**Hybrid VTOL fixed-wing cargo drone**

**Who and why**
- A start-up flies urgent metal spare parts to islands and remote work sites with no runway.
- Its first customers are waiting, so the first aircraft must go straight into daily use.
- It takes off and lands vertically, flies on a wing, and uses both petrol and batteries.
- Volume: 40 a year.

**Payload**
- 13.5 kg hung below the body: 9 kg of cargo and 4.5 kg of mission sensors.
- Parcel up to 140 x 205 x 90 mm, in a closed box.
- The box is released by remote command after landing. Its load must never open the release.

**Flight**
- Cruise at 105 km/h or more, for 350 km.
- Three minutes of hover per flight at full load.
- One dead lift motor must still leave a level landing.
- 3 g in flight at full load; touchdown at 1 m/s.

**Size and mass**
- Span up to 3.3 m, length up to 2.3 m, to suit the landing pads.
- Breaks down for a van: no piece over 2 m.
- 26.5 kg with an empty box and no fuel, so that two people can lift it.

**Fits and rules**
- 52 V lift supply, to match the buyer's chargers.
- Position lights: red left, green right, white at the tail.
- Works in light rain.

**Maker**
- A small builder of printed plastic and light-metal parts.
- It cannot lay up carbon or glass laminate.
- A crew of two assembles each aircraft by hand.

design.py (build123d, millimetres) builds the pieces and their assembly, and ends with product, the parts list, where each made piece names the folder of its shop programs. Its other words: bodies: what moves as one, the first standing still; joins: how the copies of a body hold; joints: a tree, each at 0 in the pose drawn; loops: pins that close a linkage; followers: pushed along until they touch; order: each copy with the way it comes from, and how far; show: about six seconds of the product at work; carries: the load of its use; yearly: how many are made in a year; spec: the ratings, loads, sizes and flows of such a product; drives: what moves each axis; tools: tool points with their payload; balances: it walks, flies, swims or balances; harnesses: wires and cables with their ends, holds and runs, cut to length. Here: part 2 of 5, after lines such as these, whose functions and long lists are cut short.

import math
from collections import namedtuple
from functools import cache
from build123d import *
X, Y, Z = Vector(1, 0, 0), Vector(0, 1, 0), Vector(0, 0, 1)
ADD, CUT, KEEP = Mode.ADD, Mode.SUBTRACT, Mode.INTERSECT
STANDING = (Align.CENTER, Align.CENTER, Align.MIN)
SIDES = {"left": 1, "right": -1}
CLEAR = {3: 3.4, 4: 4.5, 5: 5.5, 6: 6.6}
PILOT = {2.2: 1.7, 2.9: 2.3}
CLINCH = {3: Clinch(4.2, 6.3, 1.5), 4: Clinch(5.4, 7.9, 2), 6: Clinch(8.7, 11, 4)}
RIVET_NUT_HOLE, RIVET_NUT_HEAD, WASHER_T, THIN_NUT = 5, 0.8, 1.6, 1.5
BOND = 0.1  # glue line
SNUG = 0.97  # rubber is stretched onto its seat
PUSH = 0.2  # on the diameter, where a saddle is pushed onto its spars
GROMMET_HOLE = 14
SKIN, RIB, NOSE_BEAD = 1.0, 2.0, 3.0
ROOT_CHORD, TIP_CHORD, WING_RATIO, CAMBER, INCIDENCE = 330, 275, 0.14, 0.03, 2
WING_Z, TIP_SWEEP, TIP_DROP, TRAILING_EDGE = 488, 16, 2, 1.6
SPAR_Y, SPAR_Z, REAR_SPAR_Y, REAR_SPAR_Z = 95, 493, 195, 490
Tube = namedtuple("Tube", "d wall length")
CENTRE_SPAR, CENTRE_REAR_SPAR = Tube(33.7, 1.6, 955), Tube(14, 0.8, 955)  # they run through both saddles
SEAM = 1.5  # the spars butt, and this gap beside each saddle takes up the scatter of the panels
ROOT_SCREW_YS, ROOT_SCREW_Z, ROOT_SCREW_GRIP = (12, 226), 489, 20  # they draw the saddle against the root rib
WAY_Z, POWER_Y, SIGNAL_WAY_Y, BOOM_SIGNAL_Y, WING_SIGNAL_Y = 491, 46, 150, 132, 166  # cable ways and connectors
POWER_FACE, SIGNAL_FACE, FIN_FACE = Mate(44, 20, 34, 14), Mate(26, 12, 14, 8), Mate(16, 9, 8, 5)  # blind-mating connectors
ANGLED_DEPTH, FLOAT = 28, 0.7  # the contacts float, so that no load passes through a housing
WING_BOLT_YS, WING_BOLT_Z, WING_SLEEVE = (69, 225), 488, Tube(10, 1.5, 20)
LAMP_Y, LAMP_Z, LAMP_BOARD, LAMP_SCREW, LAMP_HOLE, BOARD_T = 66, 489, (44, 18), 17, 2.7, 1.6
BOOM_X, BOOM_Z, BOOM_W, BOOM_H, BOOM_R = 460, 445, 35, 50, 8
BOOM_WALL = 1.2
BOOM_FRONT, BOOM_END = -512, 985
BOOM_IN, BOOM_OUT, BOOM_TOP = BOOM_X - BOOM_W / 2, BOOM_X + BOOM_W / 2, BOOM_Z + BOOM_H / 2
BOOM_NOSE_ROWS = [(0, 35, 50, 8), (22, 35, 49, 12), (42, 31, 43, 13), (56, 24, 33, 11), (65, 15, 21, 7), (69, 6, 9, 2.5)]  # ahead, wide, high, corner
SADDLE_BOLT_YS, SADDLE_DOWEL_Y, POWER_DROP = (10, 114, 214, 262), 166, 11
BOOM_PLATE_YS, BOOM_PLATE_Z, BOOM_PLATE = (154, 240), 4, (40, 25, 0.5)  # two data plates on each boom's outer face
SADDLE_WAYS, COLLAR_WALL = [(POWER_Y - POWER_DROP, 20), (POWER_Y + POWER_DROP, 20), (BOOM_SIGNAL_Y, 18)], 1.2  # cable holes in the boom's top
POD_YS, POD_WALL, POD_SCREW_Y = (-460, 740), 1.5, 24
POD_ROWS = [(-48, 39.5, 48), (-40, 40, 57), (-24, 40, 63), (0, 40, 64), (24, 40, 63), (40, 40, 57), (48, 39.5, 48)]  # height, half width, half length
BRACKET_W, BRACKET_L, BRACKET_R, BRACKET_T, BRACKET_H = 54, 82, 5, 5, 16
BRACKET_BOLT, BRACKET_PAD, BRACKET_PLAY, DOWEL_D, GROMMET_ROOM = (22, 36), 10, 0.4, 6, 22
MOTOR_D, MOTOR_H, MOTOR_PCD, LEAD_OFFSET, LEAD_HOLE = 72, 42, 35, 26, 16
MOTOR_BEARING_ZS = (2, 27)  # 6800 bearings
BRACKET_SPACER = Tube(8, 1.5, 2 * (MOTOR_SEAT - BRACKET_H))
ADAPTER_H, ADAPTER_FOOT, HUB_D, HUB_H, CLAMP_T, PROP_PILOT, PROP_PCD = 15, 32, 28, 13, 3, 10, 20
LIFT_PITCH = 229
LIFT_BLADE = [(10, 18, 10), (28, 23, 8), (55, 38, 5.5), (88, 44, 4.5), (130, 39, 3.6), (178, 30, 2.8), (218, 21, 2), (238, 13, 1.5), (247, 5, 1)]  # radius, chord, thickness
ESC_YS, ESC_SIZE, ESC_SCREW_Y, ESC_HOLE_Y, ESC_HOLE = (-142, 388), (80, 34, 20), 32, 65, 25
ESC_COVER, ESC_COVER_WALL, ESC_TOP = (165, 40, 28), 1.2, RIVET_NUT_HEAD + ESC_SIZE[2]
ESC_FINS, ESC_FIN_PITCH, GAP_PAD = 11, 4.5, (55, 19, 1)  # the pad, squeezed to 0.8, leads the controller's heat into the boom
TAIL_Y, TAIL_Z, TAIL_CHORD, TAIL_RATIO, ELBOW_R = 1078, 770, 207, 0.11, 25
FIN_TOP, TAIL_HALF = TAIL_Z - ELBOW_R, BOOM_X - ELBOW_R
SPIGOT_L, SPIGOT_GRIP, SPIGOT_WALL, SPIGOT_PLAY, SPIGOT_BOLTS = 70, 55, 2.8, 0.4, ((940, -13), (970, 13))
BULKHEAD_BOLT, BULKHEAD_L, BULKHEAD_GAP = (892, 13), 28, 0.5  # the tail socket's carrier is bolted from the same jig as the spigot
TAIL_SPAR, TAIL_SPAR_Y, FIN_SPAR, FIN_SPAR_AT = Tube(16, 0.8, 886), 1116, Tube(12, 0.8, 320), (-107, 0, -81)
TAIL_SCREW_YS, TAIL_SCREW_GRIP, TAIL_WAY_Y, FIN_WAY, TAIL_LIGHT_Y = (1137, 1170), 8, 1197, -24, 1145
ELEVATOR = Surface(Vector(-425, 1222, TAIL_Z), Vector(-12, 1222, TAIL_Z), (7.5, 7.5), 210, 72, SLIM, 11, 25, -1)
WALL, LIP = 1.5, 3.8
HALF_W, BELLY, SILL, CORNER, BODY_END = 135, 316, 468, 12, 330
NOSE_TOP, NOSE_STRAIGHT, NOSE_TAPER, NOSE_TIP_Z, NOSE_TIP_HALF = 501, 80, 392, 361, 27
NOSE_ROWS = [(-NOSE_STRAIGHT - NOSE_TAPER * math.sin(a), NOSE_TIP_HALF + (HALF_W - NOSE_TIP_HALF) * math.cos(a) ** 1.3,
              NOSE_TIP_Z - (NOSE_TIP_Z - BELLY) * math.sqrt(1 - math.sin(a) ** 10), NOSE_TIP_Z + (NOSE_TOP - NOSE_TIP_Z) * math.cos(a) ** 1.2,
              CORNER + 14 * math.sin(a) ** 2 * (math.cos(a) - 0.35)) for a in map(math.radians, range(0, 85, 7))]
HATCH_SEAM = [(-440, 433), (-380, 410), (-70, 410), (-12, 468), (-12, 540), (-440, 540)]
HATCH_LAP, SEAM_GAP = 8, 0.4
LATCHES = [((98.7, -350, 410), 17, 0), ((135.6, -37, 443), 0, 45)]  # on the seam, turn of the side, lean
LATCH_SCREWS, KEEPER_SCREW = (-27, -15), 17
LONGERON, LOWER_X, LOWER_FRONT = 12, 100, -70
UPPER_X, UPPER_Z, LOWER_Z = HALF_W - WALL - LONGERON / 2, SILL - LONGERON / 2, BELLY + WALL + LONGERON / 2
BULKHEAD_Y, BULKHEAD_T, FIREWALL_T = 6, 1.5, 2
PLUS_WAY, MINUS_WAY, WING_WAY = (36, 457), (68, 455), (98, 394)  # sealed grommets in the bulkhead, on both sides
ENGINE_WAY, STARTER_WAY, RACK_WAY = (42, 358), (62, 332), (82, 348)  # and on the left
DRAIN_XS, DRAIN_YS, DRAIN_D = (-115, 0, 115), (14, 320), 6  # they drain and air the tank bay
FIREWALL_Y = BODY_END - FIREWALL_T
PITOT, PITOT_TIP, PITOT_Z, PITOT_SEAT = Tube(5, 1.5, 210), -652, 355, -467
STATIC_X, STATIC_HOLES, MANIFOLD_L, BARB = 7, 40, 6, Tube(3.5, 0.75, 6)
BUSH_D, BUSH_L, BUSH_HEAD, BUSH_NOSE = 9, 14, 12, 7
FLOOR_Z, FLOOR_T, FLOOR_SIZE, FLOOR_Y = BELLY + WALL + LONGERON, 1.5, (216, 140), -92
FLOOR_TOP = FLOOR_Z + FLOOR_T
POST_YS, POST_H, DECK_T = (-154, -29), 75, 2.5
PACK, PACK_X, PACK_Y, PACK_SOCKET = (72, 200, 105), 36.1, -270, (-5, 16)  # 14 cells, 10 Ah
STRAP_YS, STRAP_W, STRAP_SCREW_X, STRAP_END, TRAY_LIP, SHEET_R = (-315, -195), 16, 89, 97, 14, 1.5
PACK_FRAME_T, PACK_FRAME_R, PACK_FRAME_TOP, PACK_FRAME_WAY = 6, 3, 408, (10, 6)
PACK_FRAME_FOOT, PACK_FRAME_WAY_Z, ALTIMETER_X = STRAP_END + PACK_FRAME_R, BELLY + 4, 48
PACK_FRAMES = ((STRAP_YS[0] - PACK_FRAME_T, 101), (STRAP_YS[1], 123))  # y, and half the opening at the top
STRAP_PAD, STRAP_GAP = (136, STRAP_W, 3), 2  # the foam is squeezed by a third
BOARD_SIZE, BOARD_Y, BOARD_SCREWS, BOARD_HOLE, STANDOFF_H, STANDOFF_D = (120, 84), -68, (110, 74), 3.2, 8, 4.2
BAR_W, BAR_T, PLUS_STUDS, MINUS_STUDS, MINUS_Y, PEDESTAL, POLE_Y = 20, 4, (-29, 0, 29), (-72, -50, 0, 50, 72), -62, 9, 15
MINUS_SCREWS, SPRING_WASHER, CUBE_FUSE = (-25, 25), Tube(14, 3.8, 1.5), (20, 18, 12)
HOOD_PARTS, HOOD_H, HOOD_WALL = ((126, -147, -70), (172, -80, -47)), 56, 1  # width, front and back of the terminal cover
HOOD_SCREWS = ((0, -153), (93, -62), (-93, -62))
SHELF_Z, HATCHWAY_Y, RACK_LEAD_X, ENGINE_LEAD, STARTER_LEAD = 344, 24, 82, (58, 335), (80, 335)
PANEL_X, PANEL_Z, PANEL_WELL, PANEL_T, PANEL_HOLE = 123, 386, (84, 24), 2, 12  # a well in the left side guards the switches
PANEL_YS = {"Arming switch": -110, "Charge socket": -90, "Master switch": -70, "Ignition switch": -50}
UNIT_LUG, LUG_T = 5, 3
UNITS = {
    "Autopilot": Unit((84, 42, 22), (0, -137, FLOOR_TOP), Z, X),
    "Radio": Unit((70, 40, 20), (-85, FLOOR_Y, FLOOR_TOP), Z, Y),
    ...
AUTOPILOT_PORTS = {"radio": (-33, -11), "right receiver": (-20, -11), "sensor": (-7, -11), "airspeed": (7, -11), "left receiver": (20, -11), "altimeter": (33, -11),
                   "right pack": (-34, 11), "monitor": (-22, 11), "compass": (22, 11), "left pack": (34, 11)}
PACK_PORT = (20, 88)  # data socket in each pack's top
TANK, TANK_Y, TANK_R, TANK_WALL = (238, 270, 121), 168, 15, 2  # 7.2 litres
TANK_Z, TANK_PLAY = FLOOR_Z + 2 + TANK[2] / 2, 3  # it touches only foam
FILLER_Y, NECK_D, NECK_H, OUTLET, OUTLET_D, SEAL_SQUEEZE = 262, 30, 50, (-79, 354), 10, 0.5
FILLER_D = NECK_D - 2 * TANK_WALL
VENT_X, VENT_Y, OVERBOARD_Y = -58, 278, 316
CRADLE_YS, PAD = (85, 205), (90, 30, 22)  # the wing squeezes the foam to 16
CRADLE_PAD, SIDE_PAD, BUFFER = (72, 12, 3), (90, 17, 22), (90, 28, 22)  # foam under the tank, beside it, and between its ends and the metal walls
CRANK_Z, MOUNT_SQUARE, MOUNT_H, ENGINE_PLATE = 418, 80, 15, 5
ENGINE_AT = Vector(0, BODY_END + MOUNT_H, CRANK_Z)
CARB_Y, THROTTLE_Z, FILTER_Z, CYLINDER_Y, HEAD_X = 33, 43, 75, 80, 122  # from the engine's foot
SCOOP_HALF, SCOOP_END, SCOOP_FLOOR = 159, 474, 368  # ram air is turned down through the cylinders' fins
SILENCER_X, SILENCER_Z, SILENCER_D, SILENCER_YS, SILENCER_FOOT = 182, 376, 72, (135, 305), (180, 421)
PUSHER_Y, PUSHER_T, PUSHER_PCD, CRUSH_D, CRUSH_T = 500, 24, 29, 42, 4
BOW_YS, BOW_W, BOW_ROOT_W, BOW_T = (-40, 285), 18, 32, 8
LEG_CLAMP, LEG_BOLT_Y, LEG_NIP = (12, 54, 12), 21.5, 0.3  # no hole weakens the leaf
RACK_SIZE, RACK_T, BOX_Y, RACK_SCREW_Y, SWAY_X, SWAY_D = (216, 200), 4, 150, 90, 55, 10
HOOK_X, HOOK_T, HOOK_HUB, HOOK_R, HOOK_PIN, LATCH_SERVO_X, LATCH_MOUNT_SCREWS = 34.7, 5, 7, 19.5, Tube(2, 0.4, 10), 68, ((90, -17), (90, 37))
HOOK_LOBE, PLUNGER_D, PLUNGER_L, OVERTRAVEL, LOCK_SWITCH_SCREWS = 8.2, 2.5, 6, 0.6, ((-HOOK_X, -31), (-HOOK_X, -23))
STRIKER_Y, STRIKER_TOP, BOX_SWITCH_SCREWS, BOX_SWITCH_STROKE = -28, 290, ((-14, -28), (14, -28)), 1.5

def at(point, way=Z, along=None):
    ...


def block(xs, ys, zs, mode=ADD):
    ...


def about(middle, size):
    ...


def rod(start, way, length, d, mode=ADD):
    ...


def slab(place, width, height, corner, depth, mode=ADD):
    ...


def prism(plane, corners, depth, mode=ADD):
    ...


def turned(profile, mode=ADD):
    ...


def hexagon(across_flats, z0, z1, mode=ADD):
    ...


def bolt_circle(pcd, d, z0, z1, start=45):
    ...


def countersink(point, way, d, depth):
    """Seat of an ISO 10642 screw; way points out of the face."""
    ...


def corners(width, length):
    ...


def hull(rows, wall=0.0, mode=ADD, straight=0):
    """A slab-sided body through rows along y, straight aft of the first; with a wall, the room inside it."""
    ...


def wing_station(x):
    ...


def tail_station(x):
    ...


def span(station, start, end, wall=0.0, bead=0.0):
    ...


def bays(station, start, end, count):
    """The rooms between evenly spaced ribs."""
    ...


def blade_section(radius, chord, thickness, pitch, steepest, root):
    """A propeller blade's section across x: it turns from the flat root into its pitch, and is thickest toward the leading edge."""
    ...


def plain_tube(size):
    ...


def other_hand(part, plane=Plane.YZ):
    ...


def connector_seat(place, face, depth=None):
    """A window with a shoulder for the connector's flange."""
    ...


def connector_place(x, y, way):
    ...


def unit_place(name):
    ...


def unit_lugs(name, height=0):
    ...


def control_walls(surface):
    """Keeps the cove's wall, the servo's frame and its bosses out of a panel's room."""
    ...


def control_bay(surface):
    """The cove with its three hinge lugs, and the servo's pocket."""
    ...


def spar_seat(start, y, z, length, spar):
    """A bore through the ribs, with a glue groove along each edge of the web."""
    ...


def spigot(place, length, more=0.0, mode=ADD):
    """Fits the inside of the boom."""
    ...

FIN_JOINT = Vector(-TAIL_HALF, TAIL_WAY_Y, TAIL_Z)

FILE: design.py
@cache
def make_right_tailplane():
    """The tailplane is two halves bonded on its spar"""
    with BuildPart() as room:
        bays(tail_station, -TAIL_HALF, 0, 4)
        block((-TAIL_HALF, 0), about(TAIL_SPAR_Y, RIB), about(TAIL_Z, 40), CUT)
        for y, d, length in ((TAIL_Y + 17, 8, TAIL_HALF), (TAIL_WAY_Y, 9, TAIL_HALF), (ELEVATOR.start.Y - ELEVATOR.reach + 3, 13, 150)):
            rod((-TAIL_HALF, y, TAIL_Z), X, length, d)
        control_walls(ELEVATOR)
        block((-TAIL_HALF, 5 - TAIL_HALF), about(TAIL_WAY_Y, FIN_FACE.width + 8), about(TAIL_Z, 40), CUT)
        rod((0, TAIL_LIGHT_Y, TAIL_Z - 15), Z, 30, 18, CUT)
        for y in TAIL_SCREW_YS:
            block((-TAIL_HALF, 12 - TAIL_HALF), about(y, 11), about(TAIL_Z, 40), CUT)
    with BuildPart() as half:
        span(tail_station, -TAIL_HALF, 0)
        add(room.part, mode=CUT)
        control_bay(ELEVATOR)
        connector_seat(at(FIN_JOINT, -X, Y), FIN_FACE)
        spar_seat(-TAIL_HALF, TAIL_SPAR_Y, TAIL_Z, TAIL_HALF, TAIL_SPAR)
        rod((0, TAIL_LIGHT_Y, TAIL_Z - 15), Z, 30, 14 + 2 * BOND, CUT)
        rod((0, TAIL_LIGHT_Y, TAIL_Z), -X, 12, 7, CUT)
        for y in TAIL_SCREW_YS:
            rod((-TAIL_HALF, y, TAIL_Z), X, 10, 5, CUT)
    return half.part


def make_left_tailplane():
    return other_hand(make_right_tailplane())


def make_tail_spar():
    return plain_tube(TAIL_SPAR)


def make_fin_spar():
    return plain_tube(FIN_SPAR)


def make_spar_plug():
    with BuildPart() as plug:
        rod((0, 0, 0), -Z, 10, (FIN_SPAR.d - 2 * FIN_SPAR.wall) / SNUG)
        chamfer(plug.edges().group_by(Axis.Z)[0], 1)
        rod((0, 0, 0), Z, 5, FIN_SPAR.d)
    return plug.part


def make_tail_light():
    with BuildPart() as light:
        rod((0, 0, -20), Z, 36, 14)
        fillet(light.edges().filter_by(GeomType.CIRCLE), 5)
    return light.part


# Booms

def toward_wing(y):
    return 1 if y < 0 else -1


def boom_holes():
    """Every hole as y, height, the way out through its wall, and diameter."""
    holes = [(y + toward_wing(y) * LEAD_OFFSET, 0, way, LEAD_HOLE) for y in POD_YS for way in (Z, -Z)]
    holes += [(y, 0, Z, d) for y, d in SADDLE_WAYS]
    holes += [(y, 0, way, d) for y in SADDLE_BOLT_YS for way, d in ((Z, 6), (-Z, 11))]
    holes += [(SADDLE_DOWEL_Y, 0, Z, DOWEL_D + BOND)] + [(y, 0, way, DOWEL_D + BOND) for y in POD_YS for way in (Z, -Z)]
    for way in (X, -X):
        holes += [(y, z, way, 4.2) for y, z in (*SPIGOT_BOLTS, BULKHEAD_BOLT)]
        for end in (-1, 1):
            holes += [(y + end * POD_SCREW_Y, 0, way, RIVET_NUT_HOLE) for y in POD_YS]
            holes += [(y + end * ESC_SCREW_Y, 0, way, RIVET_NUT_HOLE) for y in ESC_YS]
            holes += [(y + end * ESC_HOLE_Y, 0, way, ESC_HOLE) for y in ESC_YS]
    return holes


def make_boom():
    with BuildPart() as boom:
        with BuildSketch(Plane((0, BOOM_FRONT, 0), X, Y)):
            RectangleRounded(BOOM_W, BOOM_H, BOOM_R)
            RectangleRounded(BOOM_W - 2 * BOOM_WALL, BOOM_H - 2 * BOOM_WALL, BOOM_R - BOOM_WALL, mode=CUT)
        extrude(amount=BOOM_END - BOOM_FRONT)
        for y, z, way, d in boom_holes():
            rod((0, y, z), way, BOOM_H, d, CUT)
    return boom.part


@cache
def make_left_saddle():
    """A strip of the wing that runs down onto the boom, is pushed onto both centre spars, and is screwed to the root rib."""
    skirt = BOOM_TOP - 3.5
    with BuildPart() as room:
        span(wing_station, BOOM_IN + 3, BOOM_OUT - SEAM - RIB, RIB)
        rod((BOOM_IN, SPAR_Y, SPAR_Z), X, BOOM_W, CENTRE_SPAR.d + 7, CUT)
        rod((BOOM_IN, REAR_SPAR_Y, REAR_SPAR_Z), X, BOOM_W, CENTRE_REAR_SPAR.d + 6, CUT)
        for y in ROOT_SCREW_YS:
            rod((BOOM_IN, y, ROOT_SCREW_Z), X, BOOM_W, 14, CUT)
        for y in (SPAR_Y, REAR_SPAR_Y):
            block((BOOM_IN, BOOM_OUT), about(y, 6), (skirt, SPAR_Z), CUT)
        for y in (*SADDLE_BOLT_YS, SADDLE_DOWEL_Y):
            rod((BOOM_X, y, BOOM_TOP), Z, 12.5, 13, CUT)
    with BuildPart() as saddle:
        with BuildSketch(Plane.YZ.offset(BOOM_IN)):
            with BuildLine():
                ramp = ThreePointArc((-52, BOOM_TOP + 1.2), (-20, 477), (4, 494))
                Polyline(ramp @ 1, (ROOT_CHORD - 2, 476.5), (ROOT_CHORD + 10, BOOM_TOP + 1.2), (ROOT_CHORD + 10, skirt), (-52, skirt), ramp @ 0)
            make_face()
        extrude(amount=BOOM_W, dir=X)
        span(wing_station, BOOM_IN, BOOM_OUT)
        add(room.part, mode=CUT)
        slab(at((BOOM_X, -60, BOOM_Z), Y, X), BOOM_W + 2 * BOND, BOOM_H, BOOM_R, 410, CUT)
        rod((BOOM_IN, SPAR_Y, SPAR_Z), X, BOOM_W, CENTRE_SPAR.d + PUSH, CUT)
        rod((BOOM_IN, REAR_SPAR_Y, REAR_SPAR_Z), X, BOOM_W, CENTRE_REAR_SPAR.d + PUSH, CUT)
        block((BOOM_OUT - SEAM, BOOM_OUT + 1), (-60, 350), about(WING_Z, 80), CUT)
        for y in ROOT_SCREW_YS:
            rod((BOOM_IN, y, ROOT_SCREW_Z), X, BOOM_W, CLEAR[5], CUT)
            rod((BOOM_IN + ROOT_SCREW_GRIP, y, ROOT_SCREW_Z), X, BOOM_W, 10.6, CUT)
        connector_seat(connector_place(BOOM_IN, POWER_Y, -X), POWER_FACE, ANGLED_DEPTH)
        connector_seat(connector_place(BOOM_IN, BOOM_SIGNAL_Y, -X), SIGNAL_FACE)
        slab(connector_place(BOOM_IN, WING_SIGNAL_Y, X), SIGNAL_FACE.width + 2, SIGNAL_FACE.height + 2, 2, BOOM_W, CUT)
        for y in SADDLE_BOLT_YS:
            rod((BOOM_X, y, BOOM_TOP), Z, 10.5, 6, CUT)
        rod((BOOM_X, SADDLE_DOWEL_Y, BOOM_TOP), Z, 9, DOWEL_D + BOND, CUT)
        slab(Pos(BOOM_X, POWER_Y, BOOM_TOP + 1.5), 20, 42, 9, 10.5, CUT)
        for y, d in SADDLE_WAYS:  # collars keep the wires off the metal's edge
            rod((BOOM_X, y, BOOM_TOP - 2), Z, 3, d - 0.6)
            rod((BOOM_X, y, BOOM_TOP - 2), Z, 12, d - 0.6 - 2 * COLLAR_WALL, CUT)
    return saddle.part


def make_right_saddle():
    return other_hand(make_left_saddle())


def make_boom_nose():
    with BuildPart() as cone:
        spigot(Pos(), -14)
        chamfer(cone.edges().group_by(Axis.Z)[0], 0.6)
        for ahead, width, height, corner in BOOM_NOSE_ROWS:
            with BuildSketch(Plane.XY.offset(ahead)):
                RectangleRounded(width, height, corner)
        loft()
        for ahead, width, height, corner in ((-14, 28, 43, 6), (22, 29, 43, 11), (56, 19, 27, 9)):
            with BuildSketch(Plane.XY.offset(ahead)):
                RectangleRounded(width, height, corner)
        loft(mode=CUT)
    return cone.part


def make_boom_bulkhead():
    """It carries the tail socket; about the boom's axis."""
    mouth, (y, z) = Vector(0, BOOM_END - SPIGOT_L - BULKHEAD_GAP, 0), BULKHEAD_BOLT
    with BuildPart() as room:
        spigot(at(mouth - Y * 5, Y, X), -BULKHEAD_L, -WALL)
        block(about(0, BOOM_W), about(y, 8), (z - 4, 2 * z), CUT)
    with BuildPart() as bulkhead:
        spigot(at(mouth, Y, X), -BULKHEAD_L)
        chamfer(bulkhead.edges().filter_by(Plane.XZ), 0.5)
        add(room.part, mode=CUT)
        connector_seat(at(mouth, Y, Z), SIGNAL_FACE)
        rod((-BOOM_W / 2, y, z), X, BOOM_W, CLEAR[4], CUT)
    return bulkhead.part


def make_boom_plate():
    with BuildPart() as plate:
        slab(Pos(), BOOM_PLATE[0], BOOM_PLATE[1], 2, BOOM_PLATE[2])
    return plate.part


BRACKET_BOLTS = corners(2 * BRACKET_BOLT[0], 2 * BRACKET_BOLT[1])
MOTOR_BOLTS = corners(MOTOR_PCD / math.sqrt(2), MOTOR_PCD / math.sqrt(2))


def make_motor_bracket():
    """Dowelled and bonded to the boom, and bolted to its partner through spacers at 2.5 N m; the motor stands on z = 0, on four M4 on a 35 mm circle."""
    with BuildPart() as bracket:
        slab(Pos(), BRACKET_W, BRACKET_L, BRACKET_R, -BRACKET_H)
        block(about(0, BOOM_W + BRACKET_PLAY), about(0, BRACKET_L), (-BRACKET_H, -BRACKET_T), CUT)
        block(about(0, BRACKET_W), about(0, BRACKET_L - 2 * BRACKET_PAD), (-BRACKET_H, -BRACKET_T), CUT)
        Hole(DOWEL_D / 2)
        with GridLocations(0, 2 * LEAD_OFFSET, 1, 2):
            Hole(GROMMET_ROOM / 2)
        for x, y in BRACKET_BOLTS:
            rod((x, y, 0), -Z, BRACKET_H, CLEAR[4] if x * y > 0 else 4, CUT)
        for x, y in MOTOR_BOLTS:
            countersink((x, y, -BRACKET_T), -Z, 4, BRACKET_T)
    return bracket.part


def make_bracket_spacer():
    return plain_tube(BRACKET_SPACER)


def make_pod_half():
    with BuildPart() as pod:
        for wall, mode in ((0, ADD), (POD_WALL, CUT)):
            for z, across, along in POD_ROWS:
                with BuildSketch(Plane.XY.offset(z * (1 - wall / POD_ROWS[-1][0]))):
                    Ellipse(across - wall, along - wall)
            loft(mode=mode)
        block((0.1, 50), (-70, 70), (-50, 50), KEEP)
        Cylinder(MOTOR_D / 2 + 1.2, 100, mode=CUT)
        for end in (-1, 1):
            seat = Vector(BOOM_W / 2 + RIVET_NUT_HEAD, end * POD_SCREW_Y, 0)
            rod(seat, X, 17.8, 9)
            rod(seat, X, LUG_T, CLEAR[3], CUT)
            rod(seat + X * LUG_T, X, 25, 6.4, CUT)
            slab(at((0, end * 40, 0), Y * end, X), BOOM_W + 0.6, BOOM_H + 0.6, BOOM_R, 30, CUT)
    return pod.part


def make_motor_base():
    with BuildPart() as base:
        low, high = MOTOR_BEARING_ZS
        turned([(9.5, 0), (MOTOR_D / 2 - 2, 0), (MOTOR_D / 2, 2), (MOTOR_D / 2, 7), (13, 7), (13, high + 5), (9.5, high + 5), (9.5, high), (8.5, high), (8.5, low + 5), (9.5, low + 5)])
        bolt_circle(MOTOR_PCD, 4, 0, 7)
        with PolarLocations(LEAD_OFFSET, 3, 90, 270):
            Hole(6)
    return base.part


def make_motor_stator():
    with BuildPart() as stator:
        rod((0, 0, 14), Z, 13, 40)
        with PolarLocations(0, 18):
            block((19, 30.8), (-2, 2), (14, 27))
            block((21, 29.5), (-3.4, 3.4), (11, 30))
        Hole(13)
    return stator.part


def make_motor_bearing():
    return plain_tube(Tube(19, 4.5, 5))


def make_magnet_ring():
    with BuildPart() as ring:
        turned([(34, 8), (MOTOR_D / 2, 8), (MOTOR_D / 2, 36), (34, 36)])
        with PolarLocations(0, 22):
            block((31.5, 34.5), (-3.5, 3.5), (13, 28))
    return ring.part


def make_motor_bell():
    """The cap with its shaft, retainer and pilot; four M3 on a 20 mm circle."""
    with BuildPart() as bell:
        shaft, rim = PROP_PILOT / 2 - 0.02, MOTOR_D / 2
        turned([(0, 0.5), (6, 0.5), (6, 1.95), (shaft, 1.95), (shaft, 32.05), (6, 32.05), (6, 33), (15, 33), (15, 38), (rim - 3, 38), (rim - 3, 36),
                (rim, 36), (rim, 39), (rim - 3, MOTOR_H), (shaft, MOTOR_H), (shaft, MOTOR_H + 3), (0, MOTOR_H + 3)])
        bolt_circle(PROP_PCD, 3, 33, MOTOR_H)
        with PolarLocations(24.5, 8):
            rod((0, 0, 36), Z, 7, 13, CUT)
    return bell.part


ADAPTER_PROFILE = [(ADAPTER_FOOT / 2, 0), (ADAPTER_FOOT / 2, 2), (HUB_D / 2 - 0.5, 6), (HUB_D / 2 - 0.5, ADAPTER_H),
                   (PROP_PILOT / 2 - 0.03, ADAPTER_H), (PROP_PILOT / 2 - 0.03, ADAPTER_H + 9), (PROP_PILOT / 2 - 1, ADAPTER_H + 10)]
ADAPTER_RECESS = 5


def make_prop_adapter():
    with BuildPart() as adapter:
        turned([(0, 0), *ADAPTER_PROFILE, (0, ADAPTER_PROFILE[-1][1])])
        rod((0, 0, 0), Z, ADAPTER_RECESS, PROP_PILOT, CUT)
        bolt_circle(PROP_PCD, CLEAR[3], 0, ADAPTER_H)
    return adapter.part


def hub_plate(d, thickness, pcd, screw):
    with BuildPart() as plate:
        Cylinder(d / 2, thickness, align=STANDING)
        Hole(PROP_PILOT / 2 + 0.2)
        bolt_circle(pcd, CLEAR[screw], 0, thickness)
    return plate.part


def make_clamp_plate():
    return hub_plate(HUB_D + 1, CLAMP_T, PROP_PCD, 3)


@cache
def make_anticlockwise_propeller():
    with BuildPart() as blade:
        loft([blade_section(*row, LIFT_PITCH, 22, 50) for row in LIFT_BLADE])  # the bought blade's camber is left out
    with BuildPart() as propeller:
        Cylinder(HUB_D / 2, HUB_H)
        with PolarLocations(0, 2):
            add(blade.part)
        for end in (-1, 1):
            with Locations(at((0, 0, end * HUB_H / 2), Z * end)):
                CounterSinkHole(PROP_PILOT / 2, PROP_PILOT / 2 + 0.6, HUB_H, 90)
        bolt_circle(PROP_PCD, 3.2, -HUB_H, HUB_H)
    return propeller.part


def make_clockwise_propeller():
    return other_hand(make_anticlockwise_propeller(), Plane.XZ)


def make_motor_controller():
    """A board potted in a finned heat sink."""
    length, width, height = ESC_SIZE
    with BuildPart() as controller:
        slab(Pos(), length, width, 3, height)
        with GridLocations(ESC_FIN_PITCH, 0, ESC_FINS, 1):
            block((-1.4, 1.4), about(0, width), (height - 6, height), CUT)
        with GridLocations(2 * ESC_SCREW_Y, 0, 2, 1):
            Hole(CLEAR[3] / 2)
    return controller.part


def make_controller_cover():
    length, width, height = ESC_COVER
    with BuildPart() as room:
        slab(Pos(), length - 2 * ESC_COVER_WALL, width - 2 * ESC_COVER_WALL, 7 - ESC_COVER_WALL, height - ESC_COVER_WALL)
        fillet(room.edges().group_by(Axis.Z)[-1], 6 - ESC_COVER_WALL)
    with BuildPart() as cover:
        slab(Pos(), length, width, 7, height)
        fillet(cover.edges().group_by(Axis.Z)[-1], 6)
        add(room.part, mode=CUT)
        with GridLocations(2 * ESC_SCREW_Y, 0, 2, 1):
            rod((0, 0, ESC_TOP), Z, height - ESC_TOP, 10)
            with Locations((0, 0, height)):
                CounterBoreHole(CLEAR[3] / 2, 3.2, height - ESC_TOP - POD_WALL)
        with GridLocations(ESC_FIN_PITCH, 0, ESC_FINS, 1):
            block((-1.5, 1.5), about(0, width + 2), (12, 21), CUT)  # vents above and below, in line with the fins' grooves
    return cover.part


def grommet(hole, bore, flange, panel, push_in=False):
    """It sits on a panel that lies under z = 0; the push-in kind has a tapered inner lip, for a wall that is reached from one side."""
    with BuildPart() as ring:
        lip = flange / 2
        root, tip = (hole / 2 + 1.2, hole / 2 - 0.5) if push_in else (lip, lip)
        turned([(bore / 2, 2), (lip, 2), (lip, 0), (hole / 2, 0), (hole / 2, -panel), (root, -panel), (tip, -panel - 2), (bore / 2, -panel - 2)])
    return ring.part


# Fuselage

def body_section(y, inset, top):
    """The fuselage's U at y, facing forward."""
    with BuildSketch(Plane((0, y, 0), X, -Y)) as section:
        with Locations((0, BELLY + inset)):
            Rectangle(2 * (HALF_W - inset), top - BELLY - inset, align=(Align.CENTER, Align.MIN))
        fillet(section.vertices().group_by(Axis.Y)[0], CORNER - inset)
    return section.sketch


def hatch_zone(more, mode=ADD):
    with BuildSketch(Plane.YZ) as zone:
        Polygon(*HATCH_SEAM, align=None)
        fillet(zone.vertices().filter_by(lambda v: v.Y < 500 and v.X > -400), 40)
        if more:
            offset(amount=more, kind=Kind.INTERSECTION)
    extrude(zone.sketch, amount=HALF_W + 10, both=True, mode=mode)


def nose(wall=0.0, mode=ADD):
    hull(NOSE_ROWS[:-2] if wall else NOSE_ROWS, wall, mode, NOSE_STRAIGHT)


def latch_places():
    """z out of the side, x across the seam toward the cover."""
    return [at((side * x, y, z), (side * math.cos(math.radians(turn)), -math.sin(math.radians(turn)), 0), Z.rotate(Axis.X, lean))
            for side in SIDES.values() for (x, y, z), turn, lean in LATCHES]


def latch_seats(xs, screws):
    with Locations(*latch_places()):
        block(xs, (-5, 5), (-1.4, 0))
        with Locations(*[(x, 0) for x in screws]):
            rod((0, 0, -1), -Z, 6, 6.5)
            rod((0, 0, 0), -Z, 7, PILOT[2.2], CUT)


STRAP_FEET = [(side * STRAP_SCREW_X, y) for y in STRAP_YS for side in SIDES.values()]
POSTS = [(side * LOWER_X, y) for y in POST_YS for side in SIDES.values()]
NOSE_INSERTS = STRAP_FEET + POSTS[:2]
LEG_BOLTS = [(side * LOWER_X, y + end * LEG_BOLT_Y) for y in BOW_YS for side in SIDES.values() for end in (-1, 1)]
PANEL = at((PANEL_X, sum(PANEL_YS.values()) / len(PANEL_YS), PANEL_Z), X, Y)
RACK_SCREWS = [(x, BOX_Y + y) for x, y in corners(2 * LOWER_X, 2 * RACK_SCREW_Y)]
RACK_TAPS = LATCH_MOUNT_SCREWS + LOCK_SWITCH_SCREWS + BOX_SWITCH_SCREWS


def make_nose_shell():
    with BuildPart() as thin:
        nose(WALL)
        hatch_zone(HATCH_LAP, CUT)
        block(about(0, 300), (-167, -164), (BELLY, 520), CUT)  # ring frame
    with BuildPart() as rebate:
        hatch_zone(0)
        nose(WALL + 0.3, CUT)
    with BuildPart() as fittings:
        for y, opening in PACK_FRAMES:  # frames under the battery tray, with ways for a cable and for water
            with BuildSketch(Plane((0, y, 0), X, -Y)) as frame:
                with Locations((0, BELLY)):
                    Rectangle(2 * HALF_W, PACK_FRAME_TOP - BELLY, align=(Align.CENTER, Align.MIN))
                Polygon((-PACK_FRAME_FOOT, FLOOR_Z), (PACK_FRAME_FOOT, FLOOR_Z), (opening, PACK_FRAME_TOP), (-opening, PACK_FRAME_TOP), align=None, mode=CUT)
                fillet(frame.vertices().group_by(Axis.Y)[1], PACK_FRAME_R)
                with Locations((ALTIMETER_X, PACK_FRAME_WAY_Z)):
                    RectangleRounded(*PACK_FRAME_WAY, 2, mode=CUT)
            extrude(amount=PACK_FRAME_T / 2, both=True)
        block((-80, 80), (-404, -374), (SHELF_Z - 2, SHELF_Z))  # sensor shelf
        with Locations(*NOSE_INSERTS):
            rod((0, 0, BELLY), Z, FLOOR_Z - BELLY, 12)
        for lug in unit_lugs("Airspeed sensor") + unit_lugs("Sensor unit"):
            rod(lug.position, -Z, 8, 7)
        for lug in unit_lugs("Radar altimeter"):
            rod(lug.position, Z, 9, 7)
        slab(PANEL * Pos(0, 0, -PANEL_T), PANEL_WELL[0] + 2 * WALL, PANEL_WELL[1] + 2 * WALL, 6 + WALL, 20)
        nose(WALL / 2, KEEP)
    with BuildPart() as shell:
        nose()
        slab(unit_place("Radar altimeter"), 90, 50, 5, -2.2)
        nose(LIP, CUT)
        add(thin.part, mode=CUT)
        add(rebate.part, mode=CUT)
        hatch_zone(-HATCH_LAP, CUT)
        add(fittings.part)
        latch_seats((-33, -1), LATCH_SCREWS)
        rod((0, PITOT_SEAT, PITOT_Z), Y, BUSH_L + 8, BUSH_D + 2 * BOND, CUT)
        rod((0, PITOT_SEAT, PITOT_Z), -Y, 5, BUSH_HEAD + 0.6, CUT)
        with Locations(*NOSE_INSERTS):
            rod((0, 0, FLOOR_Z), -Z, 10, 5, CUT)
        with Locations(*unit_lugs("Airspeed sensor"), *unit_lugs("Sensor unit"), *unit_lugs("Radar altimeter")):
            rod((0, 0, 0), -Z, 9, PILOT[2.9], CUT)
        rod(UNITS["Sensor unit"].origin, -Z, 35, 17, CUT)  # camera port
        rod(UNITS["Radar altimeter"].origin, Z, 5, 10, CUT)
        with Locations(*LEG_BOLTS[:4]):
            rod((0, 0, BELLY - 1), Z, 4, CLEAR[5], CUT)
        slab(PANEL, *PANEL_WELL, 6, 20, CUT)
        for y in PANEL_YS.values():
            rod((PANEL_X, y, PANEL_Z), -X, PANEL_T, PANEL_HOLE + 0.3, CUT)
    return shell.part


def make_nose_cover():
    with BuildPart() as cover:
        nose()
        nose(WALL, CUT)
        hatch_zone(-SEAM_GAP, KEEP)
        latch_seats((10, 22), [KEEPER_SCREW])
    return cover.part


def make_rear_shell():
    with BuildPart() as shell:
        extrude(body_section(BODY_END, 0, SILL), amount=BODY_END)
        extrude(body_section(0, WALL + 0.2, 425), amount=12)  # lap into the nose
        extrude(body_section(BODY_END, WALL, SILL), amount=BODY_END - BULKHEAD_Y, mode=CUT)
        extrude(body_section(BULKHEAD_Y, 2 * WALL + 0.2, SILL), amount=20, mode=CUT)
        block(about(0, 2 * (HALF_W - WALL)), (0, BULKHEAD_Y), (SILL - 20, SILL), CUT)
        for y in CRADLE_YS:  # frames round the tank, with a seat for its pad, a cable way and limber holes
            extrude(body_section(y + 1.5, WALL / 2, SILL - LONGERON), amount=3)
            slab(at((0, y - 2, TANK_Z - TANK[2] / 2 - TANK_PLAY + 100), Y, X), TANK[0] + 2 * TANK_PLAY, 200, TANK_R + TANK_PLAY, 4, CUT)
            block(about(0, CRADLE_PAD[0]), about(y, CRADLE_PAD[1]), (FLOOR_Z - RIB, FLOOR_Z))
            block((ENGINE_WAY[0], STARTER_LEAD[0]), about(y, 4), (BELLY + WALL + 1, FLOOR_TOP), CUT)
            for x in DRAIN_XS:
                block(about(x, DRAIN_D), about(y, 4), (BELLY + WALL, BELLY + WALL + 4), CUT)
        for side in SIDES.values():
            block(about(side * LOWER_X, LONGERON + 2 * BOND), (-13, BODY_END), (BELLY + WALL, FLOOR_TOP + 1), CUT)
            rod((side * HALF_W, *SILENCER_FOOT), X * -side, 11, 12)
            rod((side * HALF_W, *SILENCER_FOOT), X * -side, 11, 5, CUT)
        rod((VENT_X, OVERBOARD_Y, BELLY - 8), Z, 12, 7)  # the tank's vent ends in the open air
        rod((VENT_X, OVERBOARD_Y, BELLY), Z, 12, 4)
        rod((VENT_X, OVERBOARD_Y, BELLY - 8), Z, 20, 2, CUT)
        screw_tips = [(x, BOX_Y + y) for x, y in RACK_TAPS]
        drains = [(x, y) for x in DRAIN_XS for y in DRAIN_YS]
        for holes, d in ((LEG_BOLTS[4:], CLEAR[5]), (RACK_SCREWS + screw_tips, CLEAR[4]), ([(RACK_LEAD_X, HATCHWAY_Y)], GROMMET_HOLE), (drains, DRAIN_D)):
            for x, y in holes:
                rod((x, y, BELLY), Z, 3, d, CUT)
    return shell.part


LONGERON_TAP = 12  # depth of the M4 threads in the ends
UPPER_YS, LOWER_YS = (BULKHEAD_Y + BULKHEAD_T, FIREWALL_Y), (LOWER_FRONT, FIREWALL_Y)
UPPER_TAPS = [(y, 6) for y in WING_BOLT_YS]
LOWER_TAPS = [(y, 5) for x, y in LEG_BOLTS if x > 0] + [(y, 4) for y in (POST_YS[1], BOX_Y - RACK_SCREW_Y, BOX_Y + RACK_SCREW_Y)]


def longeron(ys, taps, tapped_ends):
    with BuildPart() as bar:
        block(about(0, LONGERON), ys, about(0, LONGERON))
        for y, d in taps:
            rod((0, y, -LONGERON / 2), Z, LONGERON, d, CUT)
        for y, way in tapped_ends:
            rod((0, y, 0), way, LONGERON_TAP, 4, CUT)
            rod((0, y, 0), way, LONGERON_TAP + 3, 3.3, CUT)
    return bar.part


def make_upper_longeron():
    return longeron(UPPER_YS, UPPER_TAPS, zip(UPPER_YS, (Y, -Y)))


def make_lower_longeron():
    return longeron(LOWER_YS, LOWER_TAPS, [(FIREWALL_Y, -Y)])


UPPER_ENDS = [(side * UPPER_X, UPPER_Z) for side in SIDES.values()]
LOWER_ENDS = [(side * LOWER_X, LOWER_Z) for side in SIDES.values()]
ENGINE_MOUNTS = [(x, CRANK_Z + z) for x, z in corners(MOUNT_SQUARE, MOUNT_SQUARE)]
COWL_ROWS = [(BODY_END, HALF_W, BELLY, 478, CORNER), (375, 128, 319, 478, 20), (420, 108, 331, 477, 28), (460, 84, 347, 475, 36), (492, 64, 361, 473, 44)]
COWL_SCREWS = [(side * 124, z) for z in (345, 448) for side in SIDES.values()]
FIREWALL_UNITS, FLOOR_UNITS = ("Ignition unit", "Generator controller", "Fuel pump"), ("Autopilot", "Radio", "Backup battery")
FIREWALL_WAYS = (ENGINE_LEAD, OUTLET, STARTER_LEAD)
BULKHEAD_WAYS = [(side * x, z) for x, z in (PLUS_WAY, MINUS_WAY, WING_WAY) for side in SIDES.values()] + [ENGINE_WAY, STARTER_WAY, RACK_WAY]


def make_main_bulkhead():
    """A closed wall between the tank and the electrics; its rim and its grommets are bedded in fuel sealant."""
    with BuildPart() as frame:
        extrude(body_section(0, WALL + BOND, SILL), amount=-BULKHEAD_T)
        for x, z in BULKHEAD_WAYS:
            rod((x, 0, z), Y, BULKHEAD_T, GROMMET_HOLE, CUT)
        for x, z in LOWER_ENDS:
            block(about(x, LONGERON + 0.4), (0, BULKHEAD_T), (BELLY, FLOOR_Z + 0.2), CUT)
        for x, z in UPPER_ENDS:
            rod((x, 0, z), Y, BULKHEAD_T, CLEAR[4], CUT)
    return frame.part


def make_firewall():
    lugs = [(lug.position.X, lug.position.Z) for name in FIREWALL_UNITS for lug in unit_lugs(name)]
    with BuildPart() as wall:
        extrude(body_section(0, WALL + BOND, SILL), amount=-FIREWALL_T)
        for holes, d in ((UPPER_ENDS + LOWER_ENDS, CLEAR[4]), (ENGINE_MOUNTS, CLEAR[6]), (COWL_SCREWS, CLINCH[4].hole), (lugs, CLINCH[3].hole), (FIREWALL_WAYS, GROMMET_HOLE)):
            for x, z in holes:
                rod((x, 0, z), Y, FIREWALL_T, d, CUT)
    return wall.part


def scoops():
    """A duct over each cylinder: open to the front beside the fuselage, and below behind its floor."""
    with BuildPart() as duct:
        for wall, mode in ((0, ADD), (WALL, CUT)):
            with BuildPart(mode=mode) as cheeks:
                slab(Pos(0, BODY_END, CRANK_Z), 2 * (SCOOP_HALF - wall), 2 * (SCOOP_END - BODY_END - wall), 60 - wall, SILL - CRANK_Z - wall)
                fillet(cheeks.edges().group_by(Axis.Z)[-1], CORNER - wall)
        block(about(0, 2 * SCOOP_HALF), (BODY_END, SCOOP_FLOOR), (CRANK_Z, CRANK_Z + WALL))
        block(about(0, 400), (BODY_END + 1, PUSHER_Y), (CRANK_Z, 500), KEEP)
    return duct.part

def cowl(zs):
    with BuildPart() as half:
        hull(COWL_ROWS)
        if zs[0] == CRANK_Z:
            add(scoops())
        hull(COWL_ROWS, WALL, CUT)
        for x, z in COWL_SCREWS:
            block(about(x + math.copysign(2, x), 16), (BODY_END, BODY_END + 4), about(z, 14))
            rod((x, BODY_END, z), Y, 4, CLEAR[4], CUT)
            rod((x, BODY_END + 4, z), Y, 150, 9, CUT)
        with BuildPart(mode=CUT):  # cylinders, headers and cooling air pass
            for side in SIDES.values():
                slab(at((side * 48, 417, 395), X * side, Y), 98, 134, 22, 100)
            slab(Pos(0, BODY_END, BELLY), 2 * (SCOOP_HALF - 3), 2 * (SCOOP_END - BODY_END - 3), 57, 200, KEEP)
        rod(ENGINE_AT + Y * CARB_Y, Z, 80, 42, CUT)
        block(about(0, 400), (BODY_END - 1, PUSHER_Y), zs, KEEP)
    return half.part


def make_upper_cowl():
    return cowl((CRANK_Z, 500))


def make_lower_cowl():
    return cowl((300, CRANK_Z))


def make_draw_latch():
    """Base, lever and hook, drawn shut past centre."""
    with BuildPart() as latch:
        block((-33, -3), (-4.5, 4.5), (0, 1.2))
        prism(Plane.XZ.offset(-3), [(-11, 1), (-4, 1), (-2, 4.2), (12.6, 4.2), (12.6, 1.5), (14, 1.5), (14, 5.4), (-4, 7), (-11, 5)], 6)
        for side in (-1, 1):
            prism(Plane.XZ.offset(side * 3.6 - 0.7), [(-32, 1), (-6, 1), (-6, 6), (-32, 3)], 1.4)
        for x in LATCH_SCREWS:
            rod((x, 0, 0), Z, 2, 2.4, CUT)
    return latch.part


def make_latch_keeper():
    with BuildPart() as keeper:
        block((10, 22), (-4.5, 4.5), (0, 1.2))
        block((10, 12.6), (-4.5, 4.5), (0, 4.2))
        rod((KEEPER_SCREW, 0, 0), Z, 2, 2.4, CUT)
    return keeper.part


def make_pitot_tube():
    """Total pressure comes down the middle, static pressure from four side holes through the jacket, which is drawn solid"""
    with BuildPart() as probe:
        rod((0, 0, 0), Z, PITOT.length, PITOT.d)
        chamfer(probe.edges().group_by(Axis.Z)[0], 1)
        slab(Pos(STATIC_X / 2, 0, PITOT.length), STATIC_X + 7, 7, 3, MANIFOLD_L)
        for x, start in ((0, 0), (STATIC_X, PITOT.length + 1)):
            rod((x, 0, PITOT.length + MANIFOLD_L), Z, BARB.length, BARB.d)
            rod((x, 0, start), Z, 2 * PITOT.length, BARB.d - 2 * BARB.wall, CUT)
        with PolarLocations(PITOT.d / 2, 4):
            rod((0, 0, STATIC_HOLES), -X, 0.8, 0.8, CUT)
    return probe.part


BUSH_PROFILE = [(BUSH_HEAD / 2, 0), (BUSH_HEAD / 2, BUSH_NOSE - 3), (BUSH_D / 2, BUSH_NOSE - 3), (BUSH_D / 2, BUSH_NOSE + BUSH_L - 3.5), (BUSH_D / 2 - 0.5, BUSH_NOSE + BUSH_L - 3)]


def make_pitot_bush():
    with BuildPart() as bush:
        bore = PITOT.d / 2 + BOND / 2
        turned([(bore, 0), *BUSH_PROFILE, (bore, BUSH_PROFILE[-1][1])])
    return bush.part


# Batteries, avionics and power

TRAY_W, TRAY_L = 2 * PACK_X + PACK[0], PACK[1] + 0.8
STRAP_INSIDE, STRAP_HOLE = TRAY_W + 0.8, 5


def bent_strip(plane, path, width, thickness=FLOOR_T, radius=SHEET_R):
    """Sheet along a centre line, with the brake's radius at each corner."""
    with BuildSketch(plane) as section:
        with BuildLine():
            FilletPolyline(*path, radius=radius + thickness / 2)
        trace(line_width=thickness)
    extrude(section.sketch, amount=width / 2, both=True)


def tray_plan(length):
    with BuildSketch() as plan:
        Rectangle(TRAY_W, length)
        for y in STRAP_YS:
            with Locations((0, y - PACK_Y)):
                RectangleRounded(2 * STRAP_END, STRAP_W + 4, 3)
        with Locations(*[(x, y - PACK_Y) for x, y in STRAP_FEET]):
            Circle(CLEAR[4] / 2, mode=CUT)
        for y, window in ((-63, 40), (22, 80)):
            with Locations((0, y)), GridLocations(2 * PACK_X - 4, 0, 2, 1):
                RectangleRounded(48, window, 8, mode=CUT)
    return plan.sketch


def make_battery_tray():
    end = (TRAY_L + FLOOR_T) / 2
    with BuildPart() as tray:
        for way in (-1, 1):
            bent_strip(Plane.YZ, [(way * (end - 8), FLOOR_T / 2), (way * end, FLOOR_T / 2), (way * end, TRAY_LIP)], TRAY_W)
        extrude(tray_plan(PACK[1] - 4), amount=FLOOR_T)
    return tray.part


def make_battery_strap():
    leg, low, high = (STRAP_INSIDE + FLOOR_T) / 2, FLOOR_T / 2, PACK[2] + STRAP_GAP + FLOOR_T / 2
    with BuildPart() as strap:
        bent_strip(Plane.XZ, [(-STRAP_END, low), (-leg, low), (-leg, high), (leg, high), (leg, low), (STRAP_END, low)], STRAP_W)
        with GridLocations(2 * STRAP_SCREW_X, 0, 2, 1):
            Hole(STRAP_HOLE / 2)
    return strap.part


def foam_pad(size):
    with BuildPart() as pad:
        slab(Pos(), size[0], size[1], 4, size[2])
    return pad.part


def make_strap_pad():
    return foam_pad(STRAP_PAD)


def make_lift_battery():
    mouth, rise = PACK_SOCKET
    with BuildPart() as pack:
        slab(Pos(), PACK[0], PACK[1], 5, PACK[2])
        fillet(pack.edges().filter_by(Plane.XY), 2)
        slab(Pos(0, mouth - 15, PACK[2]), 62, 30, 3, rise + 14.5)
        block(about(0, 54.4), (mouth - 22, mouth), about(PACK[2] + rise + 6, 13), CUT)  # SB175 housing
        for side in SIDES.values():
            block(about(side * PACK_PORT[0], 9.2), about(PACK_PORT[1], 4.6), (PACK[2] - 3, PACK[2]), CUT)  # JST GH
    return pack.part


BOARD_POSTS = [(x, BOARD_Y + y) for x, y in corners(*BOARD_SCREWS)]


def make_avionics_floor():
    with BuildPart() as floor:
        with BuildSketch():
            with Locations((0, FLOOR_Y)):
                RectangleRounded(*FLOOR_SIZE, 6)
            with Locations((0, BOARD_Y)):
                RectangleRounded(92, 60, 8, mode=CUT)
            lugs = [(lug.position.X, lug.position.Y) for name in FLOOR_UNITS for lug in unit_lugs(name)]
            for holes, d in ((POSTS, CLEAR[4]), (BOARD_POSTS, STANDOFF_D), (lugs, CLINCH[3].hole)):
                with Locations(*holes):
                    Circle(d / 2, mode=CUT)
        extrude(amount=FLOOR_T)
    return floor.part


def make_distribution_board():
    with BuildPart() as board:
        with BuildSketch():
            Rectangle(*BOARD_SIZE)
            with GridLocations(*BOARD_SCREWS, 2, 2):
                Circle(BOARD_HOLE / 2, mode=CUT)
        extrude(amount=BOARD_T)
    return board.part


def make_power_deck():
    """Its upper face is z = 0."""
    lugs = [(side * lug.position.X, lug.position.Y) for lug in unit_lugs("Contactor")[:1] + unit_lugs("Satellite receiver") for side in SIDES.values()]
    with BuildPart() as deck:
        slab(Pos(0, FLOOR_Y), *FLOOR_SIZE, 6, -DECK_T)
        slab(Pos(0, FLOOR_Y + FLOOR_SIZE[1] / 2), 176, 48, 8, -DECK_T, CUT)
        for x in MINUS_STUDS:
            rod((x, MINUS_Y, 0), Z, PEDESTAL, 16)
            rod((x, MINUS_Y, 0), Z, PEDESTAL, CLINCH[6].d + 2, CUT)
        for x in MINUS_SCREWS:
            rod((x, MINUS_Y, 0), Z, PEDESTAL, 8)
            rod((x, MINUS_Y, 0), Z, PEDESTAL, PILOT[2.9], CUT)
        for x, y in (*lugs, *HOOD_SCREWS):
            rod((x, y, 0), -Z, 8, 7)
            rod((x, y, 0), -Z, 8, PILOT[2.9], CUT)
        with Locations(*POSTS):
            Hole(CLEAR[4] / 2)
    return deck.part


def make_terminal_cover():
    """It shuts in the three bars; the cables leave by slots that are open below. It stands on the deck, at z = 0."""
    (_, front, _), (_, _, back) = HOOD_PARTS
    slots = [(PLUS_STUDS[-1], front, 46), (MINUS_STUDS[-2], front, 38), (PLUS_STUDS[-1], back, 48), (MINUS_STUDS[-1], back, 26)]
    with BuildPart() as cover:
        for wall, mode in ((0, ADD), (HOOD_WALL, CUT)):
            for width, y0, y1 in HOOD_PARTS:
                slab(Pos(0, (y0 + y1) / 2), width - 2 * wall, y1 - y0 - 2 * wall, 4 - wall, HOOD_H - wall, mode)
            if mode == ADD:
                for x, y in HOOD_SCREWS:
                    slab(Pos(x, y), 16, 16, 3, LUG_T)
                    rod((x, y, 0), Z, LUG_T, CLEAR[3], CUT)
        for x, y, height in [(side * x, y, height) for x, y, height in slots for side in SIDES.values()]:
            block(about(x, 13), about(y, 6), (0, height), CUT)
        block(about(0, 9), about(back, 6), (0, 48), CUT)
    return cover.part


def busbar(studs, holes):
    """Each lug is clamped metal to metal, between a spring washer and a clinch nut in the bar."""
    with BuildPart() as bar:
        slab(Pos(), studs[-1] - studs[0] + BAR_W, BAR_W, 4, BAR_T)
        for x, d in (dict.fromkeys(studs, CLINCH[6].hole) | holes).items():
            rod((x, 0, 0), Z, BAR_T, d, CUT)
    return bar.part


def make_plus_busbar():
    return busbar(PLUS_STUDS, {0: CLEAR[6]})


def make_minus_busbar():
    return busbar(MINUS_STUDS, dict.fromkeys(MINUS_SCREWS, CLEAR[3]))


def make_starter_fuse():
    with BuildPart() as fuse:
        slab(Pos(), CUBE_FUSE[0], CUBE_FUSE[1], 2, CUBE_FUSE[2])
        Hole(CLEAR[6] / 2)
    return fuse.part


def unit_case(name):
    """A housing on z = 0 with a screw lug at each end."""
    length, width, height = UNITS[name].size
    with BuildPart() as case:
        slab(Pos(), length, width, 3, height)
        chamfer(case.edges().group_by(Axis.Z)[-1], 1)
        slab(Pos(), length + 2 * UNIT_LUG + 8, 9, 4, LUG_T)
        with GridLocations(length + 2 * UNIT_LUG, 0, 2, 1):
            Hole(CLEAR[3] / 2)
    return case.part


def top_socket(name, x, y, size=(9.2, 4.6, 3)):
    """JST GH unless another size is given."""
    top = UNITS[name].size[2]
    block(about(x, size[0]), about(y, size[1]), (top - size[2], top), CUT)


def make_autopilot():
    with BuildPart() as unit:
        add(unit_case("Autopilot"))
        top_socket("Autopilot", 0, 11, (30.4, 5.4, 5))  # JST PHD, 28 pins
        for x, y in AUTOPILOT_PORTS.values():
            top_socket("Autopilot", x, y)
    return unit.part


def make_radio():
    with BuildPart() as unit:
        add(unit_case("Radio"))
        top_socket("Radio", -26, 0)
        with GridLocations(5, 0, 6, 1):
            top_socket("Radio", -2, 0, (2.5, 32, 3))
        for y in (-10, 10):
            rod((25, y, UNITS["Radio"].size[2]), Z, 4, 6.3)  # SMA
    return unit.part


def make_backup_battery():
    with BuildPart() as unit:
        add(unit_case("Backup battery"))
        top_socket("Backup battery", -20, 0, (10.6, 5.6, 6))  # XT30
    return unit.part


def make_ignition_unit():
    return unit_case("Ignition unit")


def make_generator_controller():
    with BuildPart() as unit:
        add(unit_case("Generator controller"))
        with GridLocations(0, 5, 1, 7):
            top_socket("Generator controller", 0, 0, (60, 2.5, 5))
    return unit.part


def make_fuel_pump():
    with BuildPart() as unit:
        add(unit_case("Fuel pump"))
        rod((-30, 9, 21), X, 60, 4)  # hose barbs
    return unit.part


def make_contactor():
    with BuildPart() as unit:
        add(unit_case("Contactor"))
        for y in (-POLE_Y, POLE_Y):
            rod((0, y, UNITS["Contactor"].size[2]), -Z, 10, 6, CUT)
    return unit.part


def make_satellite_receiver():
    with BuildPart() as unit:
        add(unit_case("Satellite receiver"))
        rod((0, 0, UNITS["Satellite receiver"].size[2]), Z, 30, 26)  # helical aerial
        fillet(unit.edges().group_by(Axis.Z)[-1], 6)
    return unit.part


def make_airspeed_sensor():
    with BuildPart() as unit:
        add(unit_case("Airspeed sensor"))
        for x in (0, STATIC_X):
            rod((x, 0, PITOT_Z - SHELF_Z), -Y, 14, BARB.d)
        top_socket("Airspeed sensor", 0, 2)
    return unit.part


def make_sensor_unit():
    with BuildPart() as unit:
        add(unit_case("Sensor unit"))
        rod((0, 0, 0), -Z, 26, 16)  # lens
        top_socket("Sensor unit", 0, 2)
    return unit.part


def make_radar_altimeter():
    return unit_case("Radar altimeter")


def make_compass():
    return unit_case("Compass")


def panel_body():
    """A sealed M12 x 0.75 barrel whose flange lies on z = 0."""
    turned([(0, -16), (PANEL_HOLE / 2, -16), (PANEL_HOLE / 2, 0), (8, 0), (8, 1.2), (7, 2), (0, 2)])


def make_key_switch():
    with BuildPart() as switch:
        panel_body()
        block(about(0, 1.2), about(0, 6), (-6, 2), CUT)
    return switch.part


def make_locking_toggle():
    with BuildPart() as switch:
        panel_body()
        turned([(0, 2), (3.5, 2), (3.5, 4), (1.5, 5), (2.5, 8), (2.5, 11), (0, 11.5)])
    return switch.part


def make_charge_socket():
    with BuildPart() as socket:
        panel_body()
        turned([(1, 2), (1, -7), (2.85, -7), (2.85, 2)], CUT)  # for a 5.5 x 2.1 barrel plug
    return socket.part


def make_panel_nut():
    with BuildPart() as nut:
        hexagon(14, 0, 2.5)
        Hole(PANEL_HOLE / 2)
    return nut.part


# Fuel and engine

def tank_shape(wall=0.0):
    with BuildPart() as shape:
        Box(*(size - 2 * wall for size in TANK))
        fillet(shape.edges(), TANK_R - wall)
        rod((0, FILLER_Y - TANK_Y, 0), Z, TANK[2] / 2 + NECK_H - wall, NECK_D - 2 * wall)
        fillet(shape.edges().filter_by(lambda edge: edge.is_closed and edge.length > NECK_D).sort_by(Axis.Z)[0], 3 + wall)
    return shape.part


def make_fuel_tank():
    with BuildPart() as tank:
        add(tank_shape())
        add(tank_shape(TANK_WALL), mode=CUT)
        rod((0, FILLER_Y - TANK_Y, 0), Z, TANK[2], FILLER_D, CUT)
        rod((OUTLET[0], 0, OUTLET[1] - TANK_Z), Y, TANK[1], OUTLET_D, CUT)
        rod((VENT_X, VENT_Y - TANK_Y, 0), Z, TANK[2], OUTLET_D, CUT)
    return tank.part


def make_filler_cap():
    """A hollow stopper with three sealing ribs; its head stands clear of the wing, with a lip for the fingers."""
    bore, head = FILLER_D / 2, NECK_D / 2 + 4
    ribs = [point for z in (-16, -11, -6) for point in ((bore - 0.5, z), (bore + SEAL_SQUEEZE, z + 3), (bore + SEAL_SQUEEZE, z + 4.5))]
    with BuildPart() as cap:
        turned([(0, 4), (bore - 3, 4), (bore - 3, -16), *ribs, (bore, 0), (NECK_D / 2, 0), (NECK_D / 2, 3), (head, 5), (head, 7), (head - 2, 8), (0, 8)])
    return cap.part


def make_tank_vent():
    """Its elbow points aft."""
    neck = OUTLET_D / 2 + SEAL_SQUEEZE
    with BuildPart() as vent:
        turned([(0, -6), (neck - 1.5, -6), (neck + 0.7, -TANK_WALL - 1), (neck, -TANK_WALL), (neck, 0), (8, 0), (8, 2), (5, 2), (5, 10), (0, 10)])
        rod((0, 0, 6), Y, 12, 4)
        rod((0, 0, -6), Z, 13, 2.5, CUT)
        rod((0, 0, 6), Y, 12, 2, CUT)
    return vent.part


def make_tank_outlet():
    """A barb catches behind the wall; the hose and clunk inside the tank are left out"""
    neck = OUTLET_D / 2 + SEAL_SQUEEZE
    with BuildPart() as outlet:
        turned([(1, -9), (neck - 1.5, -9), (neck + 0.7, -TANK_WALL - 1), (neck, -TANK_WALL), (neck, 0), (8, 0), (8, 3), (2, 3), (2, 10), (1, 10)])
    return outlet.part


def make_tank_pad():
    return foam_pad(PAD)


def make_cradle_pad():
    return foam_pad(CRADLE_PAD)


def make_side_pad():
    return foam_pad(SIDE_PAD)


def make_tank_buffer():
    return foam_pad(BUFFER)


def make_engine_mount():
    with BuildPart() as mount:
        turned([(0, -18), (3, -18), (3, 0), (10, 0), (10, 2), (9, MOUNT_H / 2), (10, MOUNT_H - 2), (10, MOUNT_H), (3, MOUNT_H), (3, MOUNT_H + 18), (0, MOUNT_H + 18)])
    return mount.part
